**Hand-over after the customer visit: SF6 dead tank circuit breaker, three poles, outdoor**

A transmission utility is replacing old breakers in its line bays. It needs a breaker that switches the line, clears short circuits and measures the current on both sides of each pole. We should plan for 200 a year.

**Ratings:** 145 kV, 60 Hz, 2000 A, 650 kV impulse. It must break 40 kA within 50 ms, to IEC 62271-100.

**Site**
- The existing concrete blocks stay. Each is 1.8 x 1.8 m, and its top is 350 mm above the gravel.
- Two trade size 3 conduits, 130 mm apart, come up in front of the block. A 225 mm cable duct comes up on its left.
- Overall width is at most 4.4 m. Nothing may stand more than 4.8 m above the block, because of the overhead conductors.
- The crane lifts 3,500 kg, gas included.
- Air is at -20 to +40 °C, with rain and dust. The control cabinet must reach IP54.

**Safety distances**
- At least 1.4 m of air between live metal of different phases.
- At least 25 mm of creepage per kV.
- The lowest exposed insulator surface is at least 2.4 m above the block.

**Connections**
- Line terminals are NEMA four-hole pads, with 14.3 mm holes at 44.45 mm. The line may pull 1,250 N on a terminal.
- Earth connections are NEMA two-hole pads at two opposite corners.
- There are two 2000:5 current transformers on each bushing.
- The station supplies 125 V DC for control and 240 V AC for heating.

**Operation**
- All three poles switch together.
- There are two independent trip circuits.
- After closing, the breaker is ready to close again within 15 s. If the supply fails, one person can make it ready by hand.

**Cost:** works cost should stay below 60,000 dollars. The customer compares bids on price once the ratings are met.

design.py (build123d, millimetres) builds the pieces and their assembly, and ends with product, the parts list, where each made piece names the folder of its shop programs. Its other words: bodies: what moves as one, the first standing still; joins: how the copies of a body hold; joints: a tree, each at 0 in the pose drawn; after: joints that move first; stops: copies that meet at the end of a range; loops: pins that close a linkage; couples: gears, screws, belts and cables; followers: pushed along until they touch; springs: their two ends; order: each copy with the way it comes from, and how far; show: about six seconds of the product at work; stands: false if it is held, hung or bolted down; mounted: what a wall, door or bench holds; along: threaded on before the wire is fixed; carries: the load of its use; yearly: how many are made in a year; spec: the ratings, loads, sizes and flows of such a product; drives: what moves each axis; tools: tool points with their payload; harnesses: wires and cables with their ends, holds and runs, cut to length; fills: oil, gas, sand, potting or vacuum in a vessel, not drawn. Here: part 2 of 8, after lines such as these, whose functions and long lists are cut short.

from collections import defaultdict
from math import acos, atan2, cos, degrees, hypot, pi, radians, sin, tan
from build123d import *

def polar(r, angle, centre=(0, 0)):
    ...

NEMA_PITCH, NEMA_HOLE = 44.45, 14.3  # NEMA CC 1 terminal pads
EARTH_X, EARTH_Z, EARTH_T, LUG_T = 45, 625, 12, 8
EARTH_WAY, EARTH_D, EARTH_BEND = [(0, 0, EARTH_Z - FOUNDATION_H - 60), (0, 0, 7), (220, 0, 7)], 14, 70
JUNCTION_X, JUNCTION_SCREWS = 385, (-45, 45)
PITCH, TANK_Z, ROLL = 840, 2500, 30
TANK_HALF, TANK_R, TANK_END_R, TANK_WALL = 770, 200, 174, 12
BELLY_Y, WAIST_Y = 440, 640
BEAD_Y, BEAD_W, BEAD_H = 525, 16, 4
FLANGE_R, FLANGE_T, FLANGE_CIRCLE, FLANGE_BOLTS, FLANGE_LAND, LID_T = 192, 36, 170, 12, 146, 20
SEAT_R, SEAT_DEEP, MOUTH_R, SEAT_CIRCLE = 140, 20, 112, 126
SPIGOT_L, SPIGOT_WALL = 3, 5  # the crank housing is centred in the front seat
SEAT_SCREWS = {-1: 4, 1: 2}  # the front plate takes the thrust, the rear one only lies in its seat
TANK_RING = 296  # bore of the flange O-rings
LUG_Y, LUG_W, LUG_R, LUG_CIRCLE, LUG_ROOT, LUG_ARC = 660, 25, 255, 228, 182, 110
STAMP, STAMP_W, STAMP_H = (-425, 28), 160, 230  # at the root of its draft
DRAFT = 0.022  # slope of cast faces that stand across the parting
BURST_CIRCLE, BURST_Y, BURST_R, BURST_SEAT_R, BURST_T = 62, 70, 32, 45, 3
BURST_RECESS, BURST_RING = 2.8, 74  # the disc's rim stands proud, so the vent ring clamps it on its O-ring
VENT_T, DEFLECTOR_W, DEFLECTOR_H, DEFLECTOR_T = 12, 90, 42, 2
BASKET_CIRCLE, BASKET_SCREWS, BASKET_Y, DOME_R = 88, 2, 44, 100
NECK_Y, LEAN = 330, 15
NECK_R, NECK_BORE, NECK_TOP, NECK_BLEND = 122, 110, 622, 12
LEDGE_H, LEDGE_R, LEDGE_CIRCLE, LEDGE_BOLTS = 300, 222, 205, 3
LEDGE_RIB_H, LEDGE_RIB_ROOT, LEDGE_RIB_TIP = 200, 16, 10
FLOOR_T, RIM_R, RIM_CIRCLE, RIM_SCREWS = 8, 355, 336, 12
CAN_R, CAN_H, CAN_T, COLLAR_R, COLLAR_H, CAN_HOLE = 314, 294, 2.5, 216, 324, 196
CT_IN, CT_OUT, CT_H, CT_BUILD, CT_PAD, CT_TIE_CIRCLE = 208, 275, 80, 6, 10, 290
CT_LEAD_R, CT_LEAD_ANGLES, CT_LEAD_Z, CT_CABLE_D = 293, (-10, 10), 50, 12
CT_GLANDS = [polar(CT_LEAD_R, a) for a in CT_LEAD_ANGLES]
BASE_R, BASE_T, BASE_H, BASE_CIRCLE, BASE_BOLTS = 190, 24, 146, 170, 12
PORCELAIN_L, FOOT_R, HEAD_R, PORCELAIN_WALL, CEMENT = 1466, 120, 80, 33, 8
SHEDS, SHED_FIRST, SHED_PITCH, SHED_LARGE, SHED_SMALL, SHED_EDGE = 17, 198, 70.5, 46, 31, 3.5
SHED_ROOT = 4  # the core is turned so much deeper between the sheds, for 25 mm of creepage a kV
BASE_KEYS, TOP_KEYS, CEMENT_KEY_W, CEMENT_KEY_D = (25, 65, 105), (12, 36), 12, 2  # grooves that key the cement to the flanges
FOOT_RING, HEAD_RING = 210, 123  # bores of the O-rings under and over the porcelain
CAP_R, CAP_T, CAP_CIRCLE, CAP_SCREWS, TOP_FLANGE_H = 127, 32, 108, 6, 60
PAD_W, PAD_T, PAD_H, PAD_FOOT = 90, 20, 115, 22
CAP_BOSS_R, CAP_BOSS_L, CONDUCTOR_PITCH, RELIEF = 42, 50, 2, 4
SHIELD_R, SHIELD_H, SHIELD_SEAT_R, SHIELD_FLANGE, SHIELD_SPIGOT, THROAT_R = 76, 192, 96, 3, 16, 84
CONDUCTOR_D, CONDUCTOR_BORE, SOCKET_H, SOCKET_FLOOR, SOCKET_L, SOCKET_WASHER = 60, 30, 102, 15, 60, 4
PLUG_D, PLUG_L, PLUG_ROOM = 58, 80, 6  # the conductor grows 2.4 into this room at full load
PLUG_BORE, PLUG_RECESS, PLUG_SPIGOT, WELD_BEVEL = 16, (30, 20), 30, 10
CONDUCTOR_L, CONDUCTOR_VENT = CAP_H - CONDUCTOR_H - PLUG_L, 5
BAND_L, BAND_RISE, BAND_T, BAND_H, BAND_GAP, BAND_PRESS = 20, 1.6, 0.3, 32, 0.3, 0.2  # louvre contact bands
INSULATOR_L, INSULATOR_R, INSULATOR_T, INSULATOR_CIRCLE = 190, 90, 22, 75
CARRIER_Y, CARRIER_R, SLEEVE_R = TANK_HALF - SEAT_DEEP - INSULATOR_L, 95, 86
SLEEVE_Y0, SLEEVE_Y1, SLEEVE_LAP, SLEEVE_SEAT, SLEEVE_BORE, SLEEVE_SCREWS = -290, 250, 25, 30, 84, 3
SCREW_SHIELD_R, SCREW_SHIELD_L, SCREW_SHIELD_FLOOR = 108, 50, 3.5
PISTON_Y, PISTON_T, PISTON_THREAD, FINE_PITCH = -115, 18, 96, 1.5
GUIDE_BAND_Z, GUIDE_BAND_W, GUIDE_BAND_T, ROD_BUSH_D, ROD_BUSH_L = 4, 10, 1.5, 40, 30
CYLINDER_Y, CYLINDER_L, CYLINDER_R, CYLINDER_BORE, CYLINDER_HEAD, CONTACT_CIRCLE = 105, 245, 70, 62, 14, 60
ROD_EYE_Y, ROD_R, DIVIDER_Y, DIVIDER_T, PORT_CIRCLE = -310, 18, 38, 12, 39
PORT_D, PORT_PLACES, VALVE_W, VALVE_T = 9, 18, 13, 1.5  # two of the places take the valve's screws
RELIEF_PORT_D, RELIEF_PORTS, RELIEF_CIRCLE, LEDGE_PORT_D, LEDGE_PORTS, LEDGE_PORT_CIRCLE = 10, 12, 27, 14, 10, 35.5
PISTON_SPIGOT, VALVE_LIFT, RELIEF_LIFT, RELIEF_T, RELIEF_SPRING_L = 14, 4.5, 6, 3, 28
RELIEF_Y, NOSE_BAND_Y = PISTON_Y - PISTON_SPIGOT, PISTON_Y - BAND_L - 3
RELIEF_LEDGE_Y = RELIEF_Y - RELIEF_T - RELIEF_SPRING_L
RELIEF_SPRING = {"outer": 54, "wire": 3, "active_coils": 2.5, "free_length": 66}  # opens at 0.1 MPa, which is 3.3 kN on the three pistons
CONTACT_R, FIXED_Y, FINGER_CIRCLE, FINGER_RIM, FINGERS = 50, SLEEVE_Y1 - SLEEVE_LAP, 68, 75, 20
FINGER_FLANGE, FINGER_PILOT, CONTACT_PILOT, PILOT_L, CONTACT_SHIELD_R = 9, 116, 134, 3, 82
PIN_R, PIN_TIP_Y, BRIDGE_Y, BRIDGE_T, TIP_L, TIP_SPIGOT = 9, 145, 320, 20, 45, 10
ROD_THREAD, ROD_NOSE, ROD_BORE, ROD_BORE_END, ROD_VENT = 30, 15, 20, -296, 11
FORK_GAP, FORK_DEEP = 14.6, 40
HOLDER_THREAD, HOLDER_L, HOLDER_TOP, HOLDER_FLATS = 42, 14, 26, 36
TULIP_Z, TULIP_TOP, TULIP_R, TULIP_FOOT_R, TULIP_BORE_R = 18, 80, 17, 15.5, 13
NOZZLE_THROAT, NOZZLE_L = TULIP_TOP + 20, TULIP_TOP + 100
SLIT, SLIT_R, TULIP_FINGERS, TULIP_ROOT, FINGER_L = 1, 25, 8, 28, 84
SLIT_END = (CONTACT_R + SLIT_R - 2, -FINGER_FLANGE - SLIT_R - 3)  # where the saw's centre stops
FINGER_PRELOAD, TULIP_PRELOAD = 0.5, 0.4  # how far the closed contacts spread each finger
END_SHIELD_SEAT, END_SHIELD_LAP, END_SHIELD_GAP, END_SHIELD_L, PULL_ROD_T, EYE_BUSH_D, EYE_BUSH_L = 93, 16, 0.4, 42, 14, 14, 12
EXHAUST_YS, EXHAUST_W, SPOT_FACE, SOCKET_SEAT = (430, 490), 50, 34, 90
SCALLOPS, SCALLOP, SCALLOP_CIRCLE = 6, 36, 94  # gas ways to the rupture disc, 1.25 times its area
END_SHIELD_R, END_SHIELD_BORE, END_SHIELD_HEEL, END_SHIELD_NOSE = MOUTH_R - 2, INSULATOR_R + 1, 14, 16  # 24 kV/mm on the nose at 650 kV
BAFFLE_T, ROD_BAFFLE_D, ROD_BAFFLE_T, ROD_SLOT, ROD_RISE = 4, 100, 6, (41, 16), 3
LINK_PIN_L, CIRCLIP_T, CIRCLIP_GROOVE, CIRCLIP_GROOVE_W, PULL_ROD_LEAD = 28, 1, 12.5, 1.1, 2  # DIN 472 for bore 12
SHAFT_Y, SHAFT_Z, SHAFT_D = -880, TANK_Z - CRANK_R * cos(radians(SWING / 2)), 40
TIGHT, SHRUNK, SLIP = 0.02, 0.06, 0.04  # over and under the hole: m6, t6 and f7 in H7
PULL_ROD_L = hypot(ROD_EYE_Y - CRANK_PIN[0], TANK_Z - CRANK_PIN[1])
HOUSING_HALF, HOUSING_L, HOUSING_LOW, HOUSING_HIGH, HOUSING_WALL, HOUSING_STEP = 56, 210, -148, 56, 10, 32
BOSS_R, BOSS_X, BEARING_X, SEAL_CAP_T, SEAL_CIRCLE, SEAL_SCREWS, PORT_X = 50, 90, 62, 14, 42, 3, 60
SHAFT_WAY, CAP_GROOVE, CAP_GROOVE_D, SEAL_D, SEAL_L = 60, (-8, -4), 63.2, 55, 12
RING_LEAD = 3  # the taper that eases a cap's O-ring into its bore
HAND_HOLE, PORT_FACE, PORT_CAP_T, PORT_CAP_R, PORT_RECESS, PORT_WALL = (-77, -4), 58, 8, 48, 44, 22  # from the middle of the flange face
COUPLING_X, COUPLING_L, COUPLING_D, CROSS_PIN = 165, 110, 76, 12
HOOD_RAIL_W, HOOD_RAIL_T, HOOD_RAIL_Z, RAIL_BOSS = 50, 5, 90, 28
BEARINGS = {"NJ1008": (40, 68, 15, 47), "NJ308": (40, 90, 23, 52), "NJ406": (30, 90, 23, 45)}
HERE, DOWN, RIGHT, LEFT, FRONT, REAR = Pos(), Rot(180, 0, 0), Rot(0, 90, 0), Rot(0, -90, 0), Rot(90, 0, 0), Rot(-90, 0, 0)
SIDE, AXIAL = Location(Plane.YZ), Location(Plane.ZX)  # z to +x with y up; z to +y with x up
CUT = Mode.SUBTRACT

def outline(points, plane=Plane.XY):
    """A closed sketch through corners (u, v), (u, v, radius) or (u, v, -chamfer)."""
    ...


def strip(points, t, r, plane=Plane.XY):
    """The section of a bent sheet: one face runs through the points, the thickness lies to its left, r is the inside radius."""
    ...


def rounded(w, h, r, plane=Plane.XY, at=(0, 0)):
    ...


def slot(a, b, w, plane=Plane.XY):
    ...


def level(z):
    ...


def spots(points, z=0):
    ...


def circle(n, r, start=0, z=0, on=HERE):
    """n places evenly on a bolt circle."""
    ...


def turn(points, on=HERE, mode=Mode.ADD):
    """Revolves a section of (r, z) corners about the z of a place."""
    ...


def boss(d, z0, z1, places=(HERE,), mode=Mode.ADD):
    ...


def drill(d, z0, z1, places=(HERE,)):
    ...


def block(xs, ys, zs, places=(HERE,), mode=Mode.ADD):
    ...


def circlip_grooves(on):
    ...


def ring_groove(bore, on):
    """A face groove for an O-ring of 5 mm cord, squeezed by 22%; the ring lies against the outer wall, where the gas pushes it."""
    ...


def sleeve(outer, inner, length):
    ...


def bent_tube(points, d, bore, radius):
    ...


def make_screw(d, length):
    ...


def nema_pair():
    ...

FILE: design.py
def make_earth_lug():
    with BuildPart() as piece:
        extrude(rounded(36, 96, 6, at=(0, -6)), LUG_T)
        turn([(0, 48), (11, 48), (11, 62), (15, 62), (15, 72), (11, 72), (11, 95), (15, 95), (15, 105), (11, 105), (11, 115), (0, 115)], Pos(0, 0, 12) * FRONT)
        drill(EARTH_D, 58, 115, [Pos(0, 0, 12) * FRONT])
        drill(NEMA_HOLE, 0, LUG_T, nema_pair())
    return piece.part


def make_earth_lead():
    return bent_tube(EARTH_WAY, EARTH_D, 0, EARTH_BEND)


def make_junction_box():
    with BuildPart() as piece:
        extrude(rounded(150, 120, 10, at=(0, -35)), 70)
        extrude(rounded(156, 126, 12, level(70), (0, -35)), 10)
        extrude(rounded(90, 125, 10, level(10), (15, -155)), 55)
        drill(8, 0, 14, [Pos(x, 0, 0) for x in JUNCTION_SCREWS])
    return piece.part


# ---------------------------------------------------------------- tanks


def neck(end):
    """A neck's axis in its tank: end is -1 at the front and 1 at the rear."""
    return Pos(0, end * NECK_Y, 0) * Rot(-end * LEAN, 0, 0)


def tank_face(end):
    """A flange face of a tank, z outward and x up."""
    return Rot(0, 0, 90 - 90 * end) * Pos(0, TANK_HALF, 0) * AXIAL


def flange_bolts(on=HERE, z=0):
    return circle(FLANGE_BOLTS, FLANGE_CIRCLE, 15, z, on)


def both_ends(half):
    """A tank's whole section from its rear half."""
    return [(p[0], -p[1], *p[2:]) for p in half[::-1]] + half


def tank_lug(end, section):
    """Wide enough for all three rolls of a tank."""
    with BuildPart() as lug:
        revolve(tank_face(end) * Pos(0, 0, -TANK_HALF) * Rot(0, 0, 180 - LUG_ARC / 2) * outline(section, Plane.XZ), Axis.Z.located(tank_face(end)), LUG_ARC)
    return lug.part


def ridge(r, on):
    """A round face that rises toward the parting at x = 0."""
    with BuildPart() as roof:
        extrude(on * outline([(-r - 1, -3), (r + 1, -3), (r + 1, 0.3), (0, 0.3 + DRAFT * r), (-r - 1, 0.3)], Plane.XZ), r + 1, both=True)
        boss(2 * r, -3, 10, [on * Rot(0, 0, 90)], Mode.INTERSECT)
    return roof.part


def flange_back(end):
    return tank_face(end) * Pos(0, 0, -FLANGE_T) * Rot(0, 0, 90) * DOWN


def bolt_bosses():
    """Each runs out toward the parting, so that it draws."""
    with BuildPart() as bosses:
        for k in range(FLANGE_BOLTS // 2):
            x, y = polar(FLANGE_CIRCLE, (k + 0.5) * 360 / FLANGE_BOLTS - 90)
            extrude(Rot(0, 1.3, 0) * slot((x, y), (x - 60, 1.015 * y), 35), 17, taper=19)
        split(bisect_by=Plane.YZ)
        mirror(about=Plane.YZ)
    return bosses.part


def stamp_pad():
    """Takes the pressure test's stamp."""
    with BuildPart() as pad:
        extrude(rounded(STAMP_W, STAMP_H, 30, Plane.YZ.offset(120), STAMP), 90, taper=15)
        boss(2 * TANK_R + 8, -TANK_HALF, 0, [AXIAL], Mode.INTERSECT)
    return pad.part


def ledge_ribs():
    """Four ribs under the ledge that carries the current transformers."""
    rim = LEDGE_R - 8
    with BuildPart() as ribs:
        for place in circle(4, 0):
            extrude(place * outline([(NECK_BORE + 4, -LEDGE_RIB_ROOT / 2), (LEDGE_R, -LEDGE_RIB_TIP / 2), (LEDGE_R, LEDGE_RIB_TIP / 2), (NECK_BORE + 4, LEDGE_RIB_ROOT / 2)]), LEDGE_H)
        turn([(0, LEDGE_RIB_H), (NECK_R, LEDGE_RIB_H), (rim, LEDGE_H - 12), (0, LEDGE_H - 12)], Rot(0, 0, 45), Mode.INTERSECT)
    return ribs.part


def tank_body():
    back, spigot, near, far = TANK_HALF - FLANGE_T, BASE_R + 0.5, LUG_Y, LUG_Y + LUG_W
    bead_r = TANK_R + (TANK_END_R - TANK_R) * (BEAD_Y - BELLY_Y) / (WAIST_Y - BELLY_Y)
    with BuildPart() as body:
        turn(both_ends([(TANK_R, BELLY_Y), (TANK_END_R, WAIST_Y), (TANK_END_R, back, 12), (FLANGE_R, back), (FLANGE_R, TANK_HALF), (0, TANK_HALF)]), AXIAL * Rot(0, 0, 180))
        for end in (-1, 1):
            turn([(0, 60), (NECK_R + 4, 60), (NECK_R + 4, 256, 8), (LEDGE_R, LEDGE_H - 14), (LEDGE_R, LEDGE_H), (spigot, LEDGE_H), (spigot, LEDGE_H + 14),
                  (NECK_R, LEDGE_H + 56, 16), (NECK_R, NECK_TOP - 26, 16), (BASE_R, NECK_TOP - 26), (BASE_R, NECK_TOP), (0, NECK_TOP)], neck(end))
            fillet([edge for edge in body.edges(Select.LAST) if edge.geom_type == GeomType.BSPLINE and end * edge.center().Y > 0], NECK_BLEND)
        for end in (-1, 1):
            add([ridge(BASE_R, neck(end) * Pos(0, 0, NECK_TOP - 26) * DOWN), ridge(FLANGE_R, flange_back(end))])
            add(flange_back(end) * bolt_bosses())
            add(neck(end) * ledge_ribs())
            turn([(bead_r - BEAD_H, -BEAD_W), (bead_r + BEAD_H, 0, 8), (bead_r - BEAD_H, BEAD_W)], AXIAL * Pos(0, 0, end * BEAD_Y) * Rot(0, 0, 180))
            add(tank_lug(end, [(TANK_END_R - 4, near - 13), (LUG_ROOT, near - 7), (LUG_ROOT, near), (LUG_R, near), (LUG_R, far), (LUG_ROOT, far), (LUG_ROOT, far + 7), (TANK_END_R - 4, far + 13)]))
        add(stamp_pad())
    return body.part


def tank_room():
    wall, hollow, bore = TANK_HALF - SEAT_DEEP - 28, BASE_R - 11, TANK_END_R - TANK_WALL
    with BuildPart() as room:
        turn(both_ends([(TANK_R - TANK_WALL, BELLY_Y), (bore, WAIST_Y), (bore, wall - 16), (bore - 14, wall - 2), (MOUTH_R, wall), (MOUTH_R, TANK_HALF), (0, TANK_HALF)]), AXIAL * Rot(0, 0, 180))
        for end in (-1, 1):
            turn([(0, 60), (NECK_BORE, 60), (NECK_BORE, LEDGE_H - 35), (hollow - 9, LEDGE_H - 17), (hollow, LEDGE_H - 8), (hollow, LEDGE_H + 6), (NECK_BORE, LEDGE_H + 48),
                  (NECK_BORE, NECK_TOP - 46), (THROAT_R - 4, NECK_TOP - 20), (THROAT_R - 4, NECK_TOP), (0, NECK_TOP)], neck(end))
    return room.part


def make_tank():
    with BuildPart() as piece:
        add(tank_body())
        add(tank_room(), mode=CUT)
        for end in (-1, 1):
            top = neck(end) * Pos(0, 0, NECK_TOP)
            drill(2 * THROAT_R, -40, 0, [top])
            drill(2 * SHIELD_SEAT_R, -SHIELD_FLANGE, 0, [top])
            ring_groove(FOOT_RING, top)
            drill(12, -32, 0, circle(BASE_BOLTS, BASE_CIRCLE, 15, on=top))
            drill(10, -26, 0, circle(LEDGE_BOLTS, LEDGE_CIRCLE, 90, LEDGE_H, neck(end)))
            drill(2 * SEAT_R, -SEAT_DEEP, 0, [tank_face(end)])
            ring_groove(TANK_RING, tank_face(end))
            drill(16, -31, 0, flange_bolts(tank_face(end)))
            drill(10, -21, 0, circle(SEAT_SCREWS[end], SEAT_CIRCLE, 0, -SEAT_DEEP, tank_face(end)))
            drill(16, LUG_Y - TANK_HALF, LUG_Y + LUG_W - TANK_HALF, [tank_face(end) * Pos(*polar(LUG_CIRCLE, 180 + k * ROLL / 2)) for k in (-3, -1, 1, 3)])
    return piece.part


def rear_cover_casting():
    with BuildPart() as casting:
        turn([(DOME_R + 8, 0), (FLANGE_R, 0), (FLANGE_R, LID_T), (FLANGE_LAND, LID_T), (FLANGE_LAND, LID_T + 3), (131, LID_T + 3, 10), (112, BURST_Y - 3, 18), (BURST_CIRCLE + 20, BURST_Y - 3),
              (BURST_CIRCLE + 17, BURST_Y), (BURST_R, BURST_Y), (BURST_R, BASKET_Y), (DOME_R, BASKET_Y), (DOME_R, BASKET_Y - 3)])  # dome and vent
    return casting.part


def make_rear_cover():
    with BuildPart() as piece:
        add(rear_cover_casting())
        drill(2 * BURST_SEAT_R, BURST_Y - BURST_RECESS, BURST_Y)
        ring_groove(BURST_RING, Pos(0, 0, BURST_Y - BURST_RECESS))
        drill(17.5, 0, LID_T, flange_bolts())
        drill(8, -17, 0, circle(4, BURST_CIRCLE, 45, BURST_Y))
        drill(6, 0, 13, circle(BASKET_SCREWS, BASKET_CIRCLE, 0, BASKET_Y))
    return piece.part


def make_rupture_disc():
    with BuildPart() as piece:
        turn([(0, 8), (16, 6), (BURST_R, 0), (BURST_SEAT_R - 0.2, 0), (BURST_SEAT_R - 0.2, BURST_T), (BURST_R, BURST_T), (16, 7), (0, 9)])
    return piece.part


def make_vent_ring():
    with BuildPart() as piece:
        turn([(33, 0), (76, 0), (76, VENT_T), (42, VENT_T, -2), (42, 30), (33, 30)])
        drill(9, 0, VENT_T, circle(4, BURST_CIRCLE, 45))
    return piece.part


def make_deflector():
    """Bridges the rupture disc: it catches the petals, and turns the jet away from anyone behind the breaker."""
    hat = [(BURST_CIRCLE + 14, DEFLECTOR_T), (DEFLECTOR_W / 2, DEFLECTOR_T), (DEFLECTOR_W / 2, DEFLECTOR_H)]
    with BuildPart() as piece:
        extrude(strip(hat + [(-x, z) for x, z in hat[::-1]], DEFLECTOR_T, DEFLECTOR_T, Plane.XZ), BURST_R + 4, both=True)
        drill(9, 0, DEFLECTOR_T, circle(2, BURST_CIRCLE))
    return piece.part


def make_desiccant():
    """A ring basket, which leaves the way to the rupture disc open."""
    with BuildPart() as piece:
        turn([(36, 0), (97, 0), (97, 2), (79, 2), (79, 40, -3), (36, 40)])
        drill(6.6, 0, 2, circle(BASKET_SCREWS, BASKET_CIRCLE))
    return piece.part


# ---------------------------------------------------------------- bushings and current transformers


def core_r(z):
    low, high = SHED_FIRST - 20, SHED_FIRST + (SHEDS - 1) * SHED_PITCH + 30
    return FOOT_R + (HEAD_R - FOOT_R) * min(max((z - low) / (high - low), 0), 1)


def make_porcelain():
    sheds = []
    for k in range(2 * SHEDS - 1):
        z, reach = SHED_FIRST + k * SHED_PITCH / 2, SHED_SMALL if k % 2 else SHED_LARGE
        edge = [polar(SHED_EDGE, a, (core_r(z) + reach - SHED_EDGE, z - 1.5)) for a in range(-90, 71, 40)]
        sheds += [(core_r(z) - SHED_ROOT, z - 2, -3), *edge, (core_r(z + 15) - SHED_ROOT, z + 2 + 0.3 * reach, -3)]  # the small radii of edges and roots are short cones
    waist = PORCELAIN_L - 100
    with BuildPart() as piece:
        turn([(FOOT_R - PORCELAIN_WALL, 0), (FOOT_R, 0), (FOOT_R, SHED_FIRST - 20), *sheds, (HEAD_R, waist), (HEAD_R, PORCELAIN_L),
              (HEAD_R - PORCELAIN_WALL, PORCELAIN_L), (HEAD_R - PORCELAIN_WALL, waist), (FOOT_R - PORCELAIN_WALL, SHED_FIRST)])
    return piece.part


def keyed_bore(r, z0, z1, keys):
    """The line along which a flange meets its cement."""
    steps = [(0, 0), (CEMENT_KEY_D, 0), (CEMENT_KEY_D, CEMENT_KEY_W), (0, CEMENT_KEY_W)]
    return [(r, z0), *[(r + dr, z0 + z + dz) for z in keys for dr, dz in steps], (r, z1)]


def base_flange_casting():
    bore, barrel = FOOT_R + CEMENT, FOOT_R + CEMENT + 13
    rib = lambda out, half, z: outline([(bore + 4, -half), (out, -half, 3), (out, half, 3), (bore + 4, half)], level(z))
    with BuildPart() as gusset:
        loft([rib(BASE_R - 5, 8, BASE_T), rib(barrel + 4, 5, BASE_H - 18)])
    with BuildPart() as casting:
        turn([(bore, 0), (BASE_R, 0), (BASE_R, BASE_T), (barrel + 5, BASE_T, 6), (barrel, BASE_H, 4), (bore, BASE_H)])
        with PolarLocations(0, BASE_BOLTS):
            add(gusset.part)
    return casting.part


def make_base_flange():
    with BuildPart() as piece:
        add(base_flange_casting())
        turn([(0, 0), *keyed_bore(FOOT_R + CEMENT, 0, BASE_H, BASE_KEYS), (0, BASE_H)], mode=CUT)
        drill(13.5, 0, BASE_T, circle(BASE_BOLTS, BASE_CIRCLE, 15))
    return piece.part


def cement(r, height, keys):
    with BuildPart() as piece:
        turn([(r, 0), *keyed_bore(r + CEMENT, 0, height, keys), (r, height)])
    return piece.part


def make_base_cement():
    return cement(FOOT_R, BASE_H, BASE_KEYS)


def make_top_flange():
    with BuildPart() as piece:
        turn([*keyed_bore(HEAD_R + CEMENT, -TOP_FLANGE_H, 0, TOP_KEYS), (CAP_R - 2, 0), (CAP_R - 2, -36, 8), (HEAD_R + 26, -TOP_FLANGE_H, 6)])
        drill(10, -23, 0, circle(CAP_SCREWS, CAP_CIRCLE, 30))
    return piece.part


def make_top_cement():
    return cement(HEAD_R, TOP_FLANGE_H, TOP_KEYS)


def cast_pad():
    with BuildPart() as pad:
        loft([rounded(PAD_W + 6, PAD_T + 10, 4, level(CAP_T)), rounded(PAD_W, PAD_T + 5, 2, level(CAP_T + PAD_H))])
    return pad.part


def make_terminal_cap():
    """Shuts the bushing and carries the NEMA four-hole pad, which is silvered."""
    middle, r = CAP_T + PAD_H - PAD_W / 2, CONDUCTOR_D / 2
    with BuildPart() as piece:
        turn([(0, 0), (r + 0.25, 0), (r + 0.25, -RELIEF), (r, -RELIEF), (r, -CAP_BOSS_L), (CAP_BOSS_R, -CAP_BOSS_L, 5), (CAP_BOSS_R, 0, -1.5), (CAP_R, 0), (CAP_R, CAP_T, 8), (0, CAP_T)])
        add(cast_pad())
        fillet(piece.edges(Select.LAST).group_by(Axis.Z)[0], 6)
        block((-PAD_W, PAD_W), (PAD_T / 2, PAD_T), (CAP_T + PAD_FOOT, CAP_T + PAD_H), circle(2, 0), CUT)
        drill(NEMA_HOLE, -PAD_T, PAD_T, [Pos(s * NEMA_PITCH / 2, 0, middle) * FRONT * p for s in (-1, 1) for p in nema_pair()])
        ring_groove(HEAD_RING, DOWN)
        drill(11, 0, CAP_T, circle(CAP_SCREWS, CAP_CIRCLE, 30))
        drill(18, CAP_T - 10, CAP_T, circle(CAP_SCREWS, CAP_CIRCLE, 30))
    return piece.part


def make_conductor():
    """Screwed into the cap, which lines it up, and welded round it."""
    with BuildPart() as piece:
        add(sleeve(CONDUCTOR_D, CONDUCTOR_BORE, CONDUCTOR_L))
        drill(CONDUCTOR_VENT, 0, CONDUCTOR_D, [Pos(0, 0, CONDUCTOR_L - 2 * CAP_BOSS_L) * FRONT])  # lets the bore's air out as the pole is evacuated
    return piece.part


def make_conductor_plug():
    """The silvered end that slides in the socket's contact band as the conductor warms. The weld that fills its bevel carries the current."""
    r, bore, spigot, end = PLUG_D / 2, PLUG_BORE / 2, CONDUCTOR_BORE / 2 - 0.15, PLUG_L + PLUG_SPIGOT
    with BuildPart() as piece:
        turn([(bore, 0), (r - 2, 0), (r, 5), (r, PLUG_L, -WELD_BEVEL), (spigot, PLUG_L), (spigot, end, -1.5), (bore, end)])
        drill(PLUG_RECESS[0], 0, PLUG_RECESS[1])
    return piece.part


def make_socket_screw():
    """The origin lies under its conical washer, which is pressed flat."""
    with BuildPart() as piece:
        add(Pos(0, 0, SOCKET_WASHER) * make_screw(16, 40))
        boss(39, 0, SOCKET_WASHER)
    return piece.part


def make_socket():
    r, groove = PLUG_D / 2 + BAND_GAP, PLUG_D / 2 + BAND_RISE
    with BuildPart() as piece:
        turn([(8.75, 0), (40, 0), (44, 10), (44, SOCKET_L, 10), (r + 1.5, SOCKET_L), (r, SOCKET_L - 3), (r, BAND_H + BAND_L), (groove, BAND_H + BAND_L), (groove, BAND_H), (r, BAND_H),
              (r, SOCKET_FLOOR), (8.75, SOCKET_FLOOR)])
    return piece.part


def contact_band(seat, crown, louvres):
    """An open ring of arched louvres: its edges lie in a groove, its crown bears on the other conductor."""
    t = BAND_T if crown > seat else -BAND_T
    arch = [(seat, 0), (seat, 2), (crown - t, BAND_L / 2 - 2), (crown - t, BAND_L / 2 + 2), (seat, BAND_L - 2), (seat, BAND_L)]
    with BuildPart() as piece:
        revolve(outline(arch + [(r + t, z) for r, z in arch[::-1]], Plane.XZ), Axis.Z, 360 * louvres / (louvres + 1))
        block((seat - 3, seat + 3), (-0.6, 0.6), (2.5, BAND_L - 2.5), circle(louvres + 1, 0)[1:-1], CUT)
    return piece.part


def make_socket_spring():
    return contact_band(PLUG_D / 2 + BAND_RISE, PLUG_D / 2 - BAND_PRESS, 23)


def make_earth_shield():
    """Its spigot is pressed into the neck, which holds and earths it. The flange stays clear of the porcelain, and the rim reaches above the base flange."""
    r, rim, spigot, flange = SHIELD_R, SHIELD_SEAT_R - 0.5, THROAT_R + 2 * TIGHT, SHIELD_FLANGE - 0.5
    with BuildPart() as piece:
        turn([(r, -SHIELD_SPIGOT, 6), (spigot, -SHIELD_SPIGOT, -1), (spigot, 0), (rim, 0), (rim, flange), (r + 3, flange, -1), (r + 3, SHIELD_H - 22), (r + 7, SHIELD_H - 10),
              (r + 7, SHIELD_H, 3), (r, SHIELD_H, 3)])
    return piece.part


def make_ct_floor():
    with BuildPart() as piece:
        turn([(BASE_R + 1, 0), (RIM_R, 0), (RIM_R, FLOOR_T), (BASE_R + 1, FLOOR_T)])
        drill(11, 0, FLOOR_T, circle(LEDGE_BOLTS, LEDGE_CIRCLE, 90))
        drill(8, 0, FLOOR_T, circle(RIM_SCREWS, RIM_CIRCLE, 15) + circle(3, CT_TIE_CIRCLE, 60))
        drill(20, 0, FLOOR_T, spots(CT_GLANDS))
    return piece.part


def make_ct_pad():
    return sleeve(2 * CT_OUT - 10, 2 * CT_IN + 20, CT_PAD)


def make_ct_core():
    return sleeve(2 * (CT_OUT - CT_BUILD), 2 * (CT_IN + CT_BUILD), CT_H - 2 * CT_BUILD)


def make_ct_winding():
    """Start and finish leave by a gap in the tape, and end in a taped joint to the cable."""
    with BuildPart() as piece:
        with BuildSketch(Plane.XZ) as room, Locations(((CT_IN + CT_OUT) / 2, CT_H / 2)):
            Rectangle(CT_OUT - CT_IN, CT_H)
            chamfer(room.vertices(), CT_BUILD / 2)
            Rectangle(CT_OUT - CT_IN - 2 * CT_BUILD, CT_H - 2 * CT_BUILD, mode=CUT)
        revolve(axis=Axis.Z)
        block((CT_OUT - 2, CT_LEAD_R + 8), (-9, 9), (CT_LEAD_Z, CT_H - CT_BUILD))
        block((CT_OUT - 2 * CT_BUILD, CT_OUT + 1), (-6, 6), (2 * CT_BUILD, 4 * CT_BUILD), mode=CUT)
    return piece.part


def make_ct_clamp():
    with BuildPart() as piece:
        turn([(CT_IN + 20, 0), (CT_TIE_CIRCLE + 14, 0), (CT_TIE_CIRCLE + 14, CT_PAD), (CT_IN + 20, CT_PAD)])
        drill(9, 0, CT_PAD, circle(3, CT_TIE_CIRCLE, 60))
    return piece.part


def make_ct_cover():
    with BuildPart() as piece:
        revolve(strip([(RIM_R, CAN_T), (CAN_R, CAN_T), (CAN_R, CAN_H, 16), (COLLAR_R, CAN_H + 6), (COLLAR_R, COLLAR_H), (CAN_HOLE, COLLAR_H)], CAN_T, 6, Plane.XZ), Axis.Z)
        drill(9, 0, CAN_T, circle(RIM_SCREWS, RIM_CIRCLE, 15))
        drill(16, -10, 10, can_vents())
    return piece.part


def can_vents():
    return [Pos(0, -CAN_R, z) * FRONT for z in (75, 220)]


def make_vent_plug():
    with BuildPart() as piece:
        turn([(2, -6), (7, -6), (8.6, -CAN_T - 0.2), (8, -CAN_T - 0.2), (8, 0), (15, 0), (13, 3), (2, 3)])
    return piece.part


def make_weather_seal():
    """Glued to the cover, it presses on the base flange. It keeps rain out, and keeps the cover from closing a turn round the cores."""
    bore = BASE_R - 1.5
    with BuildPart() as piece:
        turn([(bore, -6), (CAN_HOLE, -6), (CAN_HOLE, 0), (CAN_HOLE + 8, 0), (CAN_HOLE + 8, 2), (bore, 7)])
    return piece.part


# ---------------------------------------------------------------- interrupters: z runs to the rear, x is up


def insulator_screws(z=0, on=HERE):
    return circle(4, INSULATOR_CIRCLE, 45, z, on)


def end_plate_holes(end):
    drill(11, 0, SEAT_DEEP, circle(SEAT_SCREWS[end], SEAT_CIRCLE))
    drill(18, SEAT_DEEP - 11, SEAT_DEEP, circle(SEAT_SCREWS[end], SEAT_CIRCLE))


def make_support_plate():
    t = SEAT_DEEP - SPIGOT_L - 0.5
    with BuildPart() as piece:
        turn([(45, 0), (SEAT_R - 0.1, 0), (SEAT_R - 0.1, t), (45, t)])
        end_plate_holes(-1)
        drill(10, 0, SEAT_DEEP, insulator_screws())
        drill(16, 0, SEAT_DEEP, circle(12, 101))
    return piece.part


def make_guide_plate():
    """The rear insulator slides in it as the interrupter warms."""
    with BuildPart() as piece:
        turn([(INSULATOR_R + 0.1, -17), (INSULATOR_R + 2, -20), (105, -20, -4), (105, 0), (SEAT_R - 0.1, 0), (SEAT_R - 0.1, SEAT_DEEP - 0.5), (INSULATOR_R + 0.1, SEAT_DEEP - 0.5)])
        end_plate_holes(1)
        drill(SCALLOP, -20, SEAT_DEEP, circle(SCALLOPS, SCALLOP_CIRCLE, 180 / SCALLOPS))
    return piece.part


def make_insulator_screw():
    """Its flange spreads the load on the epoxy."""
    with BuildPart() as piece:
        add(make_screw(10, 40))
        boss(21, 0, 2)
    return piece.part


def make_support_insulator():
    with BuildPart() as piece:
        turn([(42, 0), (INSULATOR_R, 0), (INSULATOR_R, INSULATOR_T, -2), (60, INSULATOR_T, -4), (60, INSULATOR_L - INSULATOR_T, -4),
              (INSULATOR_R, INSULATOR_L - INSULATOR_T, -2), (INSULATOR_R, INSULATOR_L), (42, INSULATOR_L)])
        drill(11, 0, INSULATOR_L, insulator_screws())
    return piece.part


def sleeve_screws(y, on=HERE):
    return [p * RIGHT for p in circle(SLEEVE_SCREWS, CARRIER_R, 30, y, on)]


def socket_pad(end):
    """The seat of a socket on its carrier; z = 0 of a carrier is the tank's middle."""
    return AXIAL.inverse() * neck(end) * Pos(0, 0, SOCKET_H)

def carrier_core(end):
    """The room in a contact carrier as it is cast, less the boss under the socket and the arcing pin's bridge."""
    wall, far = CARRIER_R - 10, end * (CARRIER_Y - 28)
    near = [(wall, SLEEVE_Y1 + 25, 10), (49, SLEEVE_Y1 - 2), (49, FIXED_Y), (0, FIXED_Y)] if end > 0 else [
        (wall, SLEEVE_Y0 - 20, 10), (44, SLEEVE_Y0 + SLEEVE_LAP - 10, 10), (44, RELIEF_LEDGE_Y - 9, 3), (18, RELIEF_LEDGE_Y - 8), (18, RELIEF_LEDGE_Y + 3), (41, RELIEF_LEDGE_Y + 4), (41, PISTON_Y), (0, PISTON_Y)]
    with BuildPart() as room:
        turn([(0, end * CARRIER_Y), (42, end * CARRIER_Y), (42, far + end, 3), (wall, far, 10), *near], Rot(0, 0, 180))
        turn([(0, -36), (44, -36, 5), (50, -12), (50, 10), (0, 10)], socket_pad(end), CUT)
        if end > 0:
            extrude(rounded(48, BRIDGE_T + 4, 5, Plane.XZ, (0, BRIDGE_Y + BRIDGE_T / 2)), CARRIER_R, both=True, mode=CUT)
    return room.part


def socket_boss(end):
    with BuildPart() as pad:
        turn([(0, -40), (54, -40), (50, -12), (40, 0), (0, 0)], socket_pad(end))
    return pad.part


def carrier(end, near):
    """What both contact carriers have: the socket's pad, the shield's seat, the insulator's screws, exhaust windows and the sleeve's screws."""
    seat = end * (CARRIER_Y - END_SHIELD_LAP)
    turn([(0, end * CARRIER_Y), (END_SHIELD_SEAT, end * CARRIER_Y, -1), (END_SHIELD_SEAT, seat), (CARRIER_R, seat), *near], Rot(0, 0, 180))
    add(socket_boss(end))
    add(carrier_core(end), mode=CUT)
    drill(SOCKET_SEAT, 0, 20, [socket_pad(end)])
    drill(16, -28, 0, [socket_pad(end)])
    drill(10, end * (CARRIER_Y - 23), end * CARRIER_Y, insulator_screws())
    extrude(slot(*[(0, end * y) for y in EXHAUST_YS], EXHAUST_W, Plane.XZ), CARRIER_R, both=True, mode=CUT)
    drill(8, -25, 0, sleeve_screws(SLEEVE_Y1 - SLEEVE_LAP / 2 if end > 0 else SLEEVE_Y0 + SLEEVE_LAP / 2))


def make_moving_side_carrier():
    nose, groove, root, r = CYLINDER_BORE - BAND_GAP, CYLINDER_BORE - BAND_RISE, SLEEVE_Y0 + SLEEVE_LAP, PISTON_THREAD / 2
    with BuildPart() as piece:
        carrier(-1, [(CARRIER_R, SLEEVE_Y0), (SLEEVE_R - 0.05, SLEEVE_Y0), (SLEEVE_R - 0.05, root, 3), (nose, root, 2), (nose, NOSE_BAND_Y),
                     (groove, NOSE_BAND_Y), (groove, NOSE_BAND_Y + BAND_L), (nose, NOSE_BAND_Y + BAND_L), (nose, PISTON_Y), (0, PISTON_Y)])
        turn([(0, RELIEF_LEDGE_Y - 10), (21, RELIEF_LEDGE_Y - 10), (21, RELIEF_LEDGE_Y), (44, RELIEF_LEDGE_Y), (44, RELIEF_Y - RELIEF), (r + 0.25, RELIEF_Y - RELIEF), (r + 0.25, RELIEF_Y),
              (r, RELIEF_Y), (r, PISTON_Y), (0, PISTON_Y)], mode=CUT)
        drill(LEDGE_PORT_D, RELIEF_LEDGE_Y - 12, RELIEF_LEDGE_Y, circle(LEDGE_PORTS, LEDGE_PORT_CIRCLE))
        drill(ROD_BAFFLE_D, -CARRIER_Y, ROD_BAFFLE_T - CARRIER_Y)
    return piece.part


def make_fixed_carrier():
    with BuildPart() as piece:
        carrier(1, [(CARRIER_R, SLEEVE_Y1), (SLEEVE_R - 0.05, SLEEVE_Y1), (SLEEVE_R - 0.05, FIXED_Y, 3), (0, FIXED_Y)])
        drill(2 * CONTACT_R + 4, FIXED_Y, SLEEVE_Y1 + 5)
        drill(FINGER_PILOT, FIXED_Y, FIXED_Y + PILOT_L + 1)
        drill(2 * PIN_R, BRIDGE_Y, BRIDGE_Y + BRIDGE_T)
        drill(SPOT_FACE, 0, 3, [Pos(0, 0, BRIDGE_Y) * DOWN, Pos(0, 0, BRIDGE_Y + BRIDGE_T)])
        drill(6, FIXED_Y, FIXED_Y + 14, circle(6, FINGER_CIRCLE))
    return piece.part


def make_rod_baffle():
    """Clamped under the front insulator, it shuts the moving side carrier round the pull rod, so the hot exhaust leaves by the side windows."""
    with BuildPart() as piece:
        boss(ROD_BAFFLE_D - 1, 0, ROD_BAFFLE_T)
        extrude(rounded(*ROD_SLOT, 4, at=(ROD_RISE, 0)), ROD_BAFFLE_T, mode=CUT)
    return piece.part


def shield_rim(seat, top):
    """As large as the tank's mouth lets in, and rounded most toward the tank. Its heel stays clear of the carrier's shoulder."""
    heel = END_SHIELD_GAP - END_SHIELD_LAP
    return [(seat, heel, -1), (END_SHIELD_R, heel, END_SHIELD_HEEL), (END_SHIELD_R, top, END_SHIELD_NOSE),
            (END_SHIELD_BORE, top, END_SHIELD_R - END_SHIELD_BORE - END_SHIELD_NOSE)]


def make_end_shield():
    """Its rounded rim keeps the field off the insulator's screws. z = 0 is the carrier's end, on which it stops."""
    r = END_SHIELD_SEAT - 0.04
    with BuildPart() as piece:
        turn([(r, 0), *shield_rim(r, END_SHIELD_L), (END_SHIELD_BORE, 0)])
    return piece.part


def make_exhaust_shield():
    """The rear end shield. Its web shuts the fixed carrier, so the hot exhaust leaves by the side windows and none enters the insulator."""
    r, top = END_SHIELD_SEAT + 0.05, BAFFLE_T + END_SHIELD_L
    with BuildPart() as piece:
        turn([(0, 0), (r, 0), *shield_rim(r, top), (END_SHIELD_BORE, BAFFLE_T, 1), (0, BAFFLE_T)])
        drill(11, 0, BAFFLE_T, insulator_screws())
    return piece.part


def make_screw_shield():
    """A rounded ring over each end of the insulating tube; the live screw heads lie sunk in it."""
    r, half = CARRIER_R + 0.2, SCREW_SHIELD_L / 2
    with BuildPart() as piece:
        turn([(r, -half, 3), (SCREW_SHIELD_R, -half, 9), (SCREW_SHIELD_R, half, 9), (r, half, 3)])
        drill(8.5, -1, SCREW_SHIELD_FLOOR, sleeve_screws(0))
        drill(14, SCREW_SHIELD_FLOOR, SCREW_SHIELD_R - CARRIER_R, sleeve_screws(0))
    return piece.part


def make_insulating_tube():
    """An epoxy coat keeps the arc's products from its glass."""
    length = SLEEVE_Y1 - SLEEVE_Y0
    with BuildPart() as piece:
        turn([(SLEEVE_BORE, 0), (CARRIER_R, 0), (CARRIER_R, length), (SLEEVE_BORE, length)])
        drill(2 * SLEEVE_R, 0, SLEEVE_SEAT, [HERE, Pos(0, 0, length) * DOWN])
        drill(8.5, -12, 0, sleeve_screws(SLEEVE_LAP / 2) + sleeve_screws(length - SLEEVE_LAP / 2))
    return piece.part


def make_sliding_contact():
    return contact_band(CYLINDER_BORE - BAND_RISE, CYLINDER_BORE + BAND_PRESS, 39)


def valve_seat(z0, z1):
    drill(PORT_D, z0, z1, [place for k, place in enumerate(circle(PORT_PLACES, PORT_CIRCLE)) if 2 * k % PORT_PLACES])
    drill(5, z1 - DIVIDER_T, z1, circle(2, PORT_CIRCLE))


def make_relief_valve():
    """Vents the compression chamber once the arc's pressure has shut the transfer valve."""
    length, rim = RELIEF_T + RELIEF_SPRING_L - RELIEF_LIFT, RELIEF_CIRCLE + RELIEF_PORT_D / 2 + 1.5
    with BuildPart() as piece:
        turn([(ROD_R + 0.1, 0), (rim, 0), (rim, RELIEF_T), (23.5, RELIEF_T), (23.5, length), (ROD_R + 0.1, length)])
    return piece.part


def make_relief_spring():
    return coil_spring(RELIEF_SPRING, RELIEF_SPRING_L)


def make_piston():
    """Screws into the carrier's nose, and guides the cylinder on a band and the actuating rod in a bush."""
    bore, r, land, groove, top = ROD_BUSH_D / 2, PISTON_THREAD / 2, CYLINDER_BORE - BAND_GAP, CYLINDER_BORE - GUIDE_BAND_T - 0.05, GUIDE_BAND_Z + GUIDE_BAND_W
    with BuildPart() as piece:
        turn([(bore, -PISTON_SPIGOT), (r - 1, -PISTON_SPIGOT), (r, 1 - PISTON_SPIGOT), (r, -RELIEF), (r - 1.2, -RELIEF), (r - 1.2, 0), (land, 0), (land, GUIDE_BAND_Z),
              (groove, GUIDE_BAND_Z), (groove, top), (land, top), (land, PISTON_T, -1), (bore, PISTON_T, -0.5)])
        valve_seat(-PISTON_SPIGOT, PISTON_T)
        drill(RELIEF_PORT_D, -PISTON_SPIGOT, PISTON_T, circle(RELIEF_PORTS, RELIEF_CIRCLE, 180 / RELIEF_PORTS))
    return piece.part


def make_guide_band():
    r = CYLINDER_BORE - 0.05
    with BuildPart() as piece:
        revolve(outline([(r - GUIDE_BAND_T, 0), (r, 0), (r, GUIDE_BAND_W - 0.3), (r - GUIDE_BAND_T, GUIDE_BAND_W - 0.3)], Plane.XZ), Axis.Z, 357)
    return piece.part


def make_rod_bush():
    return sleeve(ROD_BUSH_D, 2 * ROD_R, ROD_BUSH_L)


def make_eye_bush():
    return sleeve(EYE_BUSH_D, CROSS_PIN + 0.05, EYE_BUSH_L)


def make_valve_plate():
    with BuildPart() as piece:
        add(sleeve(2 * PORT_CIRCLE + VALVE_W, 2 * PORT_CIRCLE - VALVE_W, VALVE_T))
        drill(6.5, 0, VALVE_T, circle(2, PORT_CIRCLE))
    return piece.part


def make_valve_screw():
    """Its shoulder gives the valve plate its lift."""
    shoulder = VALVE_T + VALVE_LIFT
    with BuildPart() as piece:
        turn([(0, -8), (2.5, -8), (2.5, 0), (3, 0), (3, shoulder), (5, shoulder), (5, shoulder + 4.5), (0, shoulder + 4.5)])
    return piece.part


def make_actuating_rod():
    """z = 0 is the cylinder's front face. Hot gas leaves the tulip through its bore."""
    eye, divider, r, nose = ROD_EYE_Y - CYLINDER_Y, DIVIDER_Y - CYLINDER_Y, ROD_R - 0.03, ROD_THREAD / 2
    with BuildPart() as piece:
        turn([(0, eye - ROD_R), (r, eye - ROD_R, 2), (r, divider), (nose, divider), (nose, ROD_NOSE - 1), (nose - 1, ROD_NOSE), (0, ROD_NOSE)])
        drill(ROD_BORE, ROD_BORE_END, ROD_NOSE)
        drill(ROD_VENT, -ROD_R, ROD_R, [Pos(0, 0, ROD_BORE_END + 8) * RIGHT, Pos(0, 0, ROD_BORE_END + 22) * FRONT])  # exhaust vents
        block((-ROD_R, ROD_R), (-FORK_GAP / 2, FORK_GAP / 2), (0, FORK_DEEP), [Pos(0, 0, eye - ROD_R)], CUT)
        drill(CROSS_PIN, -ROD_R, ROD_R, [Pos(0, 0, eye) * FRONT])
        circlip_grooves(Pos(0, 0, eye) * FRONT)
    return piece.part


def make_chamber_divider():
    """Parts the compression chamber from the heating chamber. Its hub is clamped between the rod's shoulder and the cylinder's head."""
    bore, hub = ROD_THREAD / 2 + 0.05, CYLINDER_Y - CYLINDER_HEAD - DIVIDER_Y
    with BuildPart() as piece:
        turn([(bore, 0.5), (bore + 0.5, 0), (CYLINDER_BORE - 0.05, 0), (CYLINDER_BORE - 0.05, DIVIDER_T, -1), (21, DIVIDER_T, 4), (21, hub), (bore, hub)])
        valve_seat(0, DIVIDER_T)
    return piece.part


def make_puffer_cylinder():
    pilot = (CONTACT_PILOT - SLIP) / 2
    with BuildPart() as piece:
        turn([(ROD_THREAD / 2 + 0.05, 0), (pilot, 0, -0.5), (pilot, -PILOT_L - 0.5), (CYLINDER_R, -PILOT_L - 0.5), (CYLINDER_R, -CYLINDER_L, 4), (CYLINDER_BORE, -CYLINDER_L, -1.5),
              (CYLINDER_BORE, -CYLINDER_HEAD - 6), (CYLINDER_BORE - 10, -CYLINDER_HEAD - 6), (CYLINDER_BORE - 16, -CYLINDER_HEAD), (ROD_THREAD / 2 + 0.05, -CYLINDER_HEAD)])
        drill(7, -CYLINDER_HEAD, 0, circle(12, 28))
        drill(6, -15, 0, circle(6, CONTACT_CIRCLE))
    return piece.part


def make_tulip_holder():
    """The nut that draws the cylinder onto the rod, tightened by its flats on locking compound; the auxiliary nozzle screws over it."""
    r, seat = HOLDER_THREAD / 2, TULIP_FOOT_R + 0.04
    with BuildPart() as piece:
        turn([(ROD_THREAD / 2, 0), (r - 1, 0), (r, 1), (r, HOLDER_L - 1), (r - 1, HOLDER_L), (r - 1, HOLDER_TOP, -0.5), (seat, HOLDER_TOP), (seat, TULIP_Z), (ROD_THREAD / 2, TULIP_Z)])
        block((-r, r), (HOLDER_FLATS / 2, r), (HOLDER_L, HOLDER_TOP), circle(2, 0), CUT)
    return piece.part


def slits(n):
    return circle(n, 0, 180 / n)


def make_tulip():
    """Drawn relaxed: the pin spreads its slim fingers, and each presses with some 50 N."""
    r, neck = PIN_R - TULIP_PRELOAD, TULIP_TOP - 16
    with BuildPart() as piece:
        turn([(TULIP_BORE_R, TULIP_Z), (TULIP_FOOT_R, TULIP_Z, -0.5), (TULIP_FOOT_R, neck - 4), (TULIP_R, neck), (TULIP_R, TULIP_TOP, 4), (r, TULIP_TOP, 3), (r, TULIP_TOP - 10), (TULIP_BORE_R, neck)])
        block((0, TULIP_R + 1), (-SLIT / 2, SLIT / 2), (TULIP_ROOT, TULIP_TOP), slits(TULIP_FINGERS), CUT)
    return piece.part


def make_auxiliary_nozzle():
    r, core, end, roof, top = HOLDER_THREAD / 2, (HOLDER_THREAD - FINE_PITCH) / 2, HOLDER_L + RELIEF, TULIP_TOP + 4, NOZZLE_THROAT - 6
    with BuildPart() as piece:
        turn([(r, 0), (24, 0), (24, top, 8), (PIN_R + 0.5, top, 2), (PIN_R + 0.5, roof, 2), (core, roof, 2), (core, end), (r + 0.25, end), (r + 0.25, HOLDER_L), (r, HOLDER_L)])
    return piece.part


def make_main_nozzle():
    with BuildPart() as piece:
        turn([(32, 0), (44, 0), (44, 8), (40, 8), (40, NOZZLE_L, -2), (32, NOZZLE_L), (18, NOZZLE_THROAT + 34, 20), (PIN_R + 0.5, NOZZLE_THROAT + 20, 6),
              (PIN_R + 0.5, NOZZLE_THROAT + 1.1), (PIN_R + 3.5, NOZZLE_THROAT), (32, NOZZLE_THROAT, 12)])
    return piece.part


def make_main_contact():
    """Its skirt centres it on the cylinder, to which it also clamps the main nozzle."""
    with BuildPart() as piece:
        turn([(44.1, 0), (CONTACT_PILOT / 2, 0), (CONTACT_PILOT / 2, -PILOT_L), (CYLINDER_R, -PILOT_L), (CYLINDER_R, 13, 4),
              (CONTACT_R, 13), (CONTACT_R, 60, 6), (40.1, 60), (40.1, 8), (44.1, 8)])
        drill(6.6, 0, 13, circle(6, CONTACT_CIRCLE))
    return piece.part


def make_finger_ring():
    """A pilot centres it in the carrier. Drawn relaxed: the main contact spreads its fingers, and each presses with some 65 N."""
    r, tip, pilot = CONTACT_R, -FINGER_L, FINGER_PILOT / 2 - 0.06
    with BuildPart() as piece:
        turn([(r + 3, PILOT_L), (pilot, PILOT_L, -0.5), (pilot, 0), (FINGER_RIM, 0, -1), (FINGER_RIM, -FINGER_FLANGE, -1), (r + 6.5, -FINGER_FLANGE, 2), (r + 6.5, tip, -1.5), (r + 2, tip),
              (r - FINGER_PRELOAD, tip + 6), (r - FINGER_PRELOAD, tip + 10), (r + 3, tip + 15)])
        for place in slits(FINGERS):
            extrude(place * slot((SLIT_END[0], tip), SLIT_END, 2 * SLIT_R, Plane.XZ), SLIT / 2, both=True, mode=CUT)
        drill(6.6, -FINGER_FLANGE, 0, circle(6, FINGER_CIRCLE))
    return piece.part


def make_contact_shield():
    """Screws over the finger ring's rim, on locking compound, until it seats on the carrier."""
    r, core, relief, lip = FINGER_RIM, FINGER_RIM - FINE_PITCH / 2, -FINGER_FLANGE - RELIEF, -FINGER_L - 4
    with BuildPart() as piece:
        turn([(r, 0), (CONTACT_SHIELD_R, 0, -1), (CONTACT_SHIELD_R, lip - 5, 16), (55, lip - 5, 2), (55, lip, 2), (core, lip, 12), (core, relief), (r + 0.25, relief),
              (r + 0.25, -FINGER_FLANGE), (r, -FINGER_FLANGE)])
    return piece.part


def make_arcing_pin():
    """z = 0 is its collar's seat on the bridge."""
    front, end = PIN_TIP_Y + TIP_L - BRIDGE_Y, BRIDGE_T + 20
    with BuildPart() as piece:
        turn([(0, front), (PIN_R, front), (PIN_R, -8, 2), (14, -8, 2), (14, 0), (PIN_R - 0.02, 0), (PIN_R - 0.02, BRIDGE_T - 1 - RELIEF), (6.5, BRIDGE_T - 1 - RELIEF), (6.5, BRIDGE_T - 1),
              (8, BRIDGE_T - 1), (8, end - 1.5), (6.5, end), (0, end)])
        drill(TIP_SPIGOT, front, front + TIP_SPIGOT + 1)
    return piece.part


def make_arcing_tip():
    r = TIP_SPIGOT / 2 - 0.04
    with BuildPart() as piece:
        turn([(0, 0), (PIN_R, 0, 8), (PIN_R, TIP_L), (r - 0.5, TIP_L), (r - 0.5, TIP_L + 2), (r, TIP_L + 2), (r, TIP_L + TIP_SPIGOT, 0.5), (0, TIP_L + TIP_SPIGOT)])
    return piece.part


def make_pull_rod():
    """An epoxy coat seals its cut edges against the arc's products; the chamfers lead its eyes into the forks."""
    with BuildPart() as piece:
        extrude(slot((0, 0), (PULL_ROD_L, 0), 2 * ROD_R - 4), PULL_ROD_T / 2, both=True)
        chamfer(piece.faces().filter_by(Plane.XY).edges(), PULL_ROD_LEAD)
        drill(EYE_BUSH_D, -PULL_ROD_T / 2, PULL_ROD_T / 2, spots([(0, 0), (PULL_ROD_L, 0)]))
    return piece.part


# ---------------------------------------------------------------- crank housings and shafts


def housing_shaft():
    return Pos(0, SHAFT_Y + TANK_HALF, SHAFT_Z - TANK_Z) * SIDE


def housing_port():
    """The hand hole, through which the pull rod is lifted into the crank's fork and pinned in sight, with the crank a quarter open."""
    return Pos(0, *HAND_HOLE) * SIDE


def rail_boss():
    return Pos(0, -HOUSING_STEP, HOOD_RAIL_Z) * FRONT


def drafted_box(half, ys, zs, r):
    """A rounded box with 2 degrees of draft to both sides of x = 0."""
    with BuildPart() as box:
        extrude(rounded(ys[1] - ys[0], zs[1] - zs[0], r + 4, Plane.YZ, (sum(ys) / 2, sum(zs) / 2)), half, both=True, taper=2)
        fillet(box.edges().group_by(Axis.X)[0] + box.edges().group_by(Axis.X)[-1], r)
    return box.part


def housing_body(stock=0):
    r = FLANGE_LAND + 5
    with BuildPart() as back:
        extrude(outline([(-r - 1, 0), (r + 1, 0), (r + 1, -LID_T - 4), (0, 2 - HOUSING_STEP), (-r - 1, -LID_T - 4)]), r + 1, both=True)
        boss(2 * r, 0, HOUSING_STEP, [FRONT], Mode.INTERSECT)
    with BuildPart() as body:
        add(drafted_box(HOUSING_HALF, (-HOUSING_L, 40), (HOUSING_LOW, HOUSING_HIGH), 24))
        split(bisect_by=Plane.XZ)
        boss(2 * FLANGE_R, 0, LID_T, [FRONT])
        add(back.part)
        turn([(0, -10), (RAIL_BOSS / 2 + 5, -10), (RAIL_BOSS / 2, 0), (0, 0)], rail_boss())
        turn([(0, -BOSS_X - stock), (BOSS_R, -BOSS_X - stock), (BOSS_R + 3, 0), (BOSS_R, BOSS_X + stock), (0, BOSS_X + stock)], housing_shaft())
        turn([(0, PORT_FACE - PORT_WALL), (PORT_CAP_R + 1, PORT_FACE - PORT_WALL), (PORT_CAP_R, PORT_FACE + stock), (0, PORT_FACE + stock)], housing_port())
    return body.part


def housing_room():
    with BuildPart() as room:
        add(drafted_box(HOUSING_HALF - HOUSING_WALL, (HOUSING_WALL - HOUSING_L, -LID_T), (HOUSING_LOW + HOUSING_WALL - 2, HOUSING_HIGH - HOUSING_WALL), 14))
        extrude(slot(HAND_HOLE, (0, HAND_HOLE[1]), 2 * (BOSS_R + 1), Plane.YZ.offset(PORT_FACE - PORT_WALL)), PORT_WALL, taper=-12, mode=CUT)
        extrude(rounded(2 * (PORT_FACE - PORT_WALL - 1), 166, 20, Plane.XZ, (0, -41)), 50)
        turn([(0, -BOSS_X), (SHAFT_WAY / 2 - 5, -BOSS_X), (SHAFT_WAY / 2 - 2, 0), (SHAFT_WAY / 2 - 5, BOSS_X), (0, BOSS_X)], housing_shaft())
    return room.part


def make_crank_housing():
    """Its origin is the middle of the flange face. It stands upright on all three tanks, one bolt round on the outer ones."""
    shaft, bore = housing_shaft(), BEARINGS["NJ1008"][1] / 2
    with BuildPart() as piece:
        add(housing_body())
        add(housing_room(), mode=CUT)
        drill(SHAFT_WAY, -BOSS_X, BOSS_X, [shaft])
        for s in (-1, 1):
            turn([(0, s * BEARING_X), (bore, s * BEARING_X), (bore, s * (BOSS_X - RING_LEAD)), (bore + 1, s * BOSS_X), (0, s * BOSS_X)], shaft, CUT)
            drill(6, s * (BOSS_X - 15), s * BOSS_X, circle(SEAL_SCREWS, SEAL_CIRCLE, 60, on=shaft))
        turn([(SEAT_R - SPIGOT_WALL, 0), (SEAT_R - 0.05, 0), (SEAT_R - 0.05, SPIGOT_L, -1), (SEAT_R - SPIGOT_WALL, SPIGOT_L)], REAR)
        turn([(0, 0), (bore, 0), (bore, PORT_FACE - RING_LEAD), (bore + 1, PORT_FACE), (0, PORT_FACE)], housing_port(), CUT)
        drill(6, PORT_FACE - 15, PORT_FACE, circle(SEAL_SCREWS, SEAL_CIRCLE, 60, on=housing_port()))
        drill(17.5, 0, LID_T, flange_bolts(FRONT))
        drill(10, -25, 0, [rail_boss()])
    return piece.part
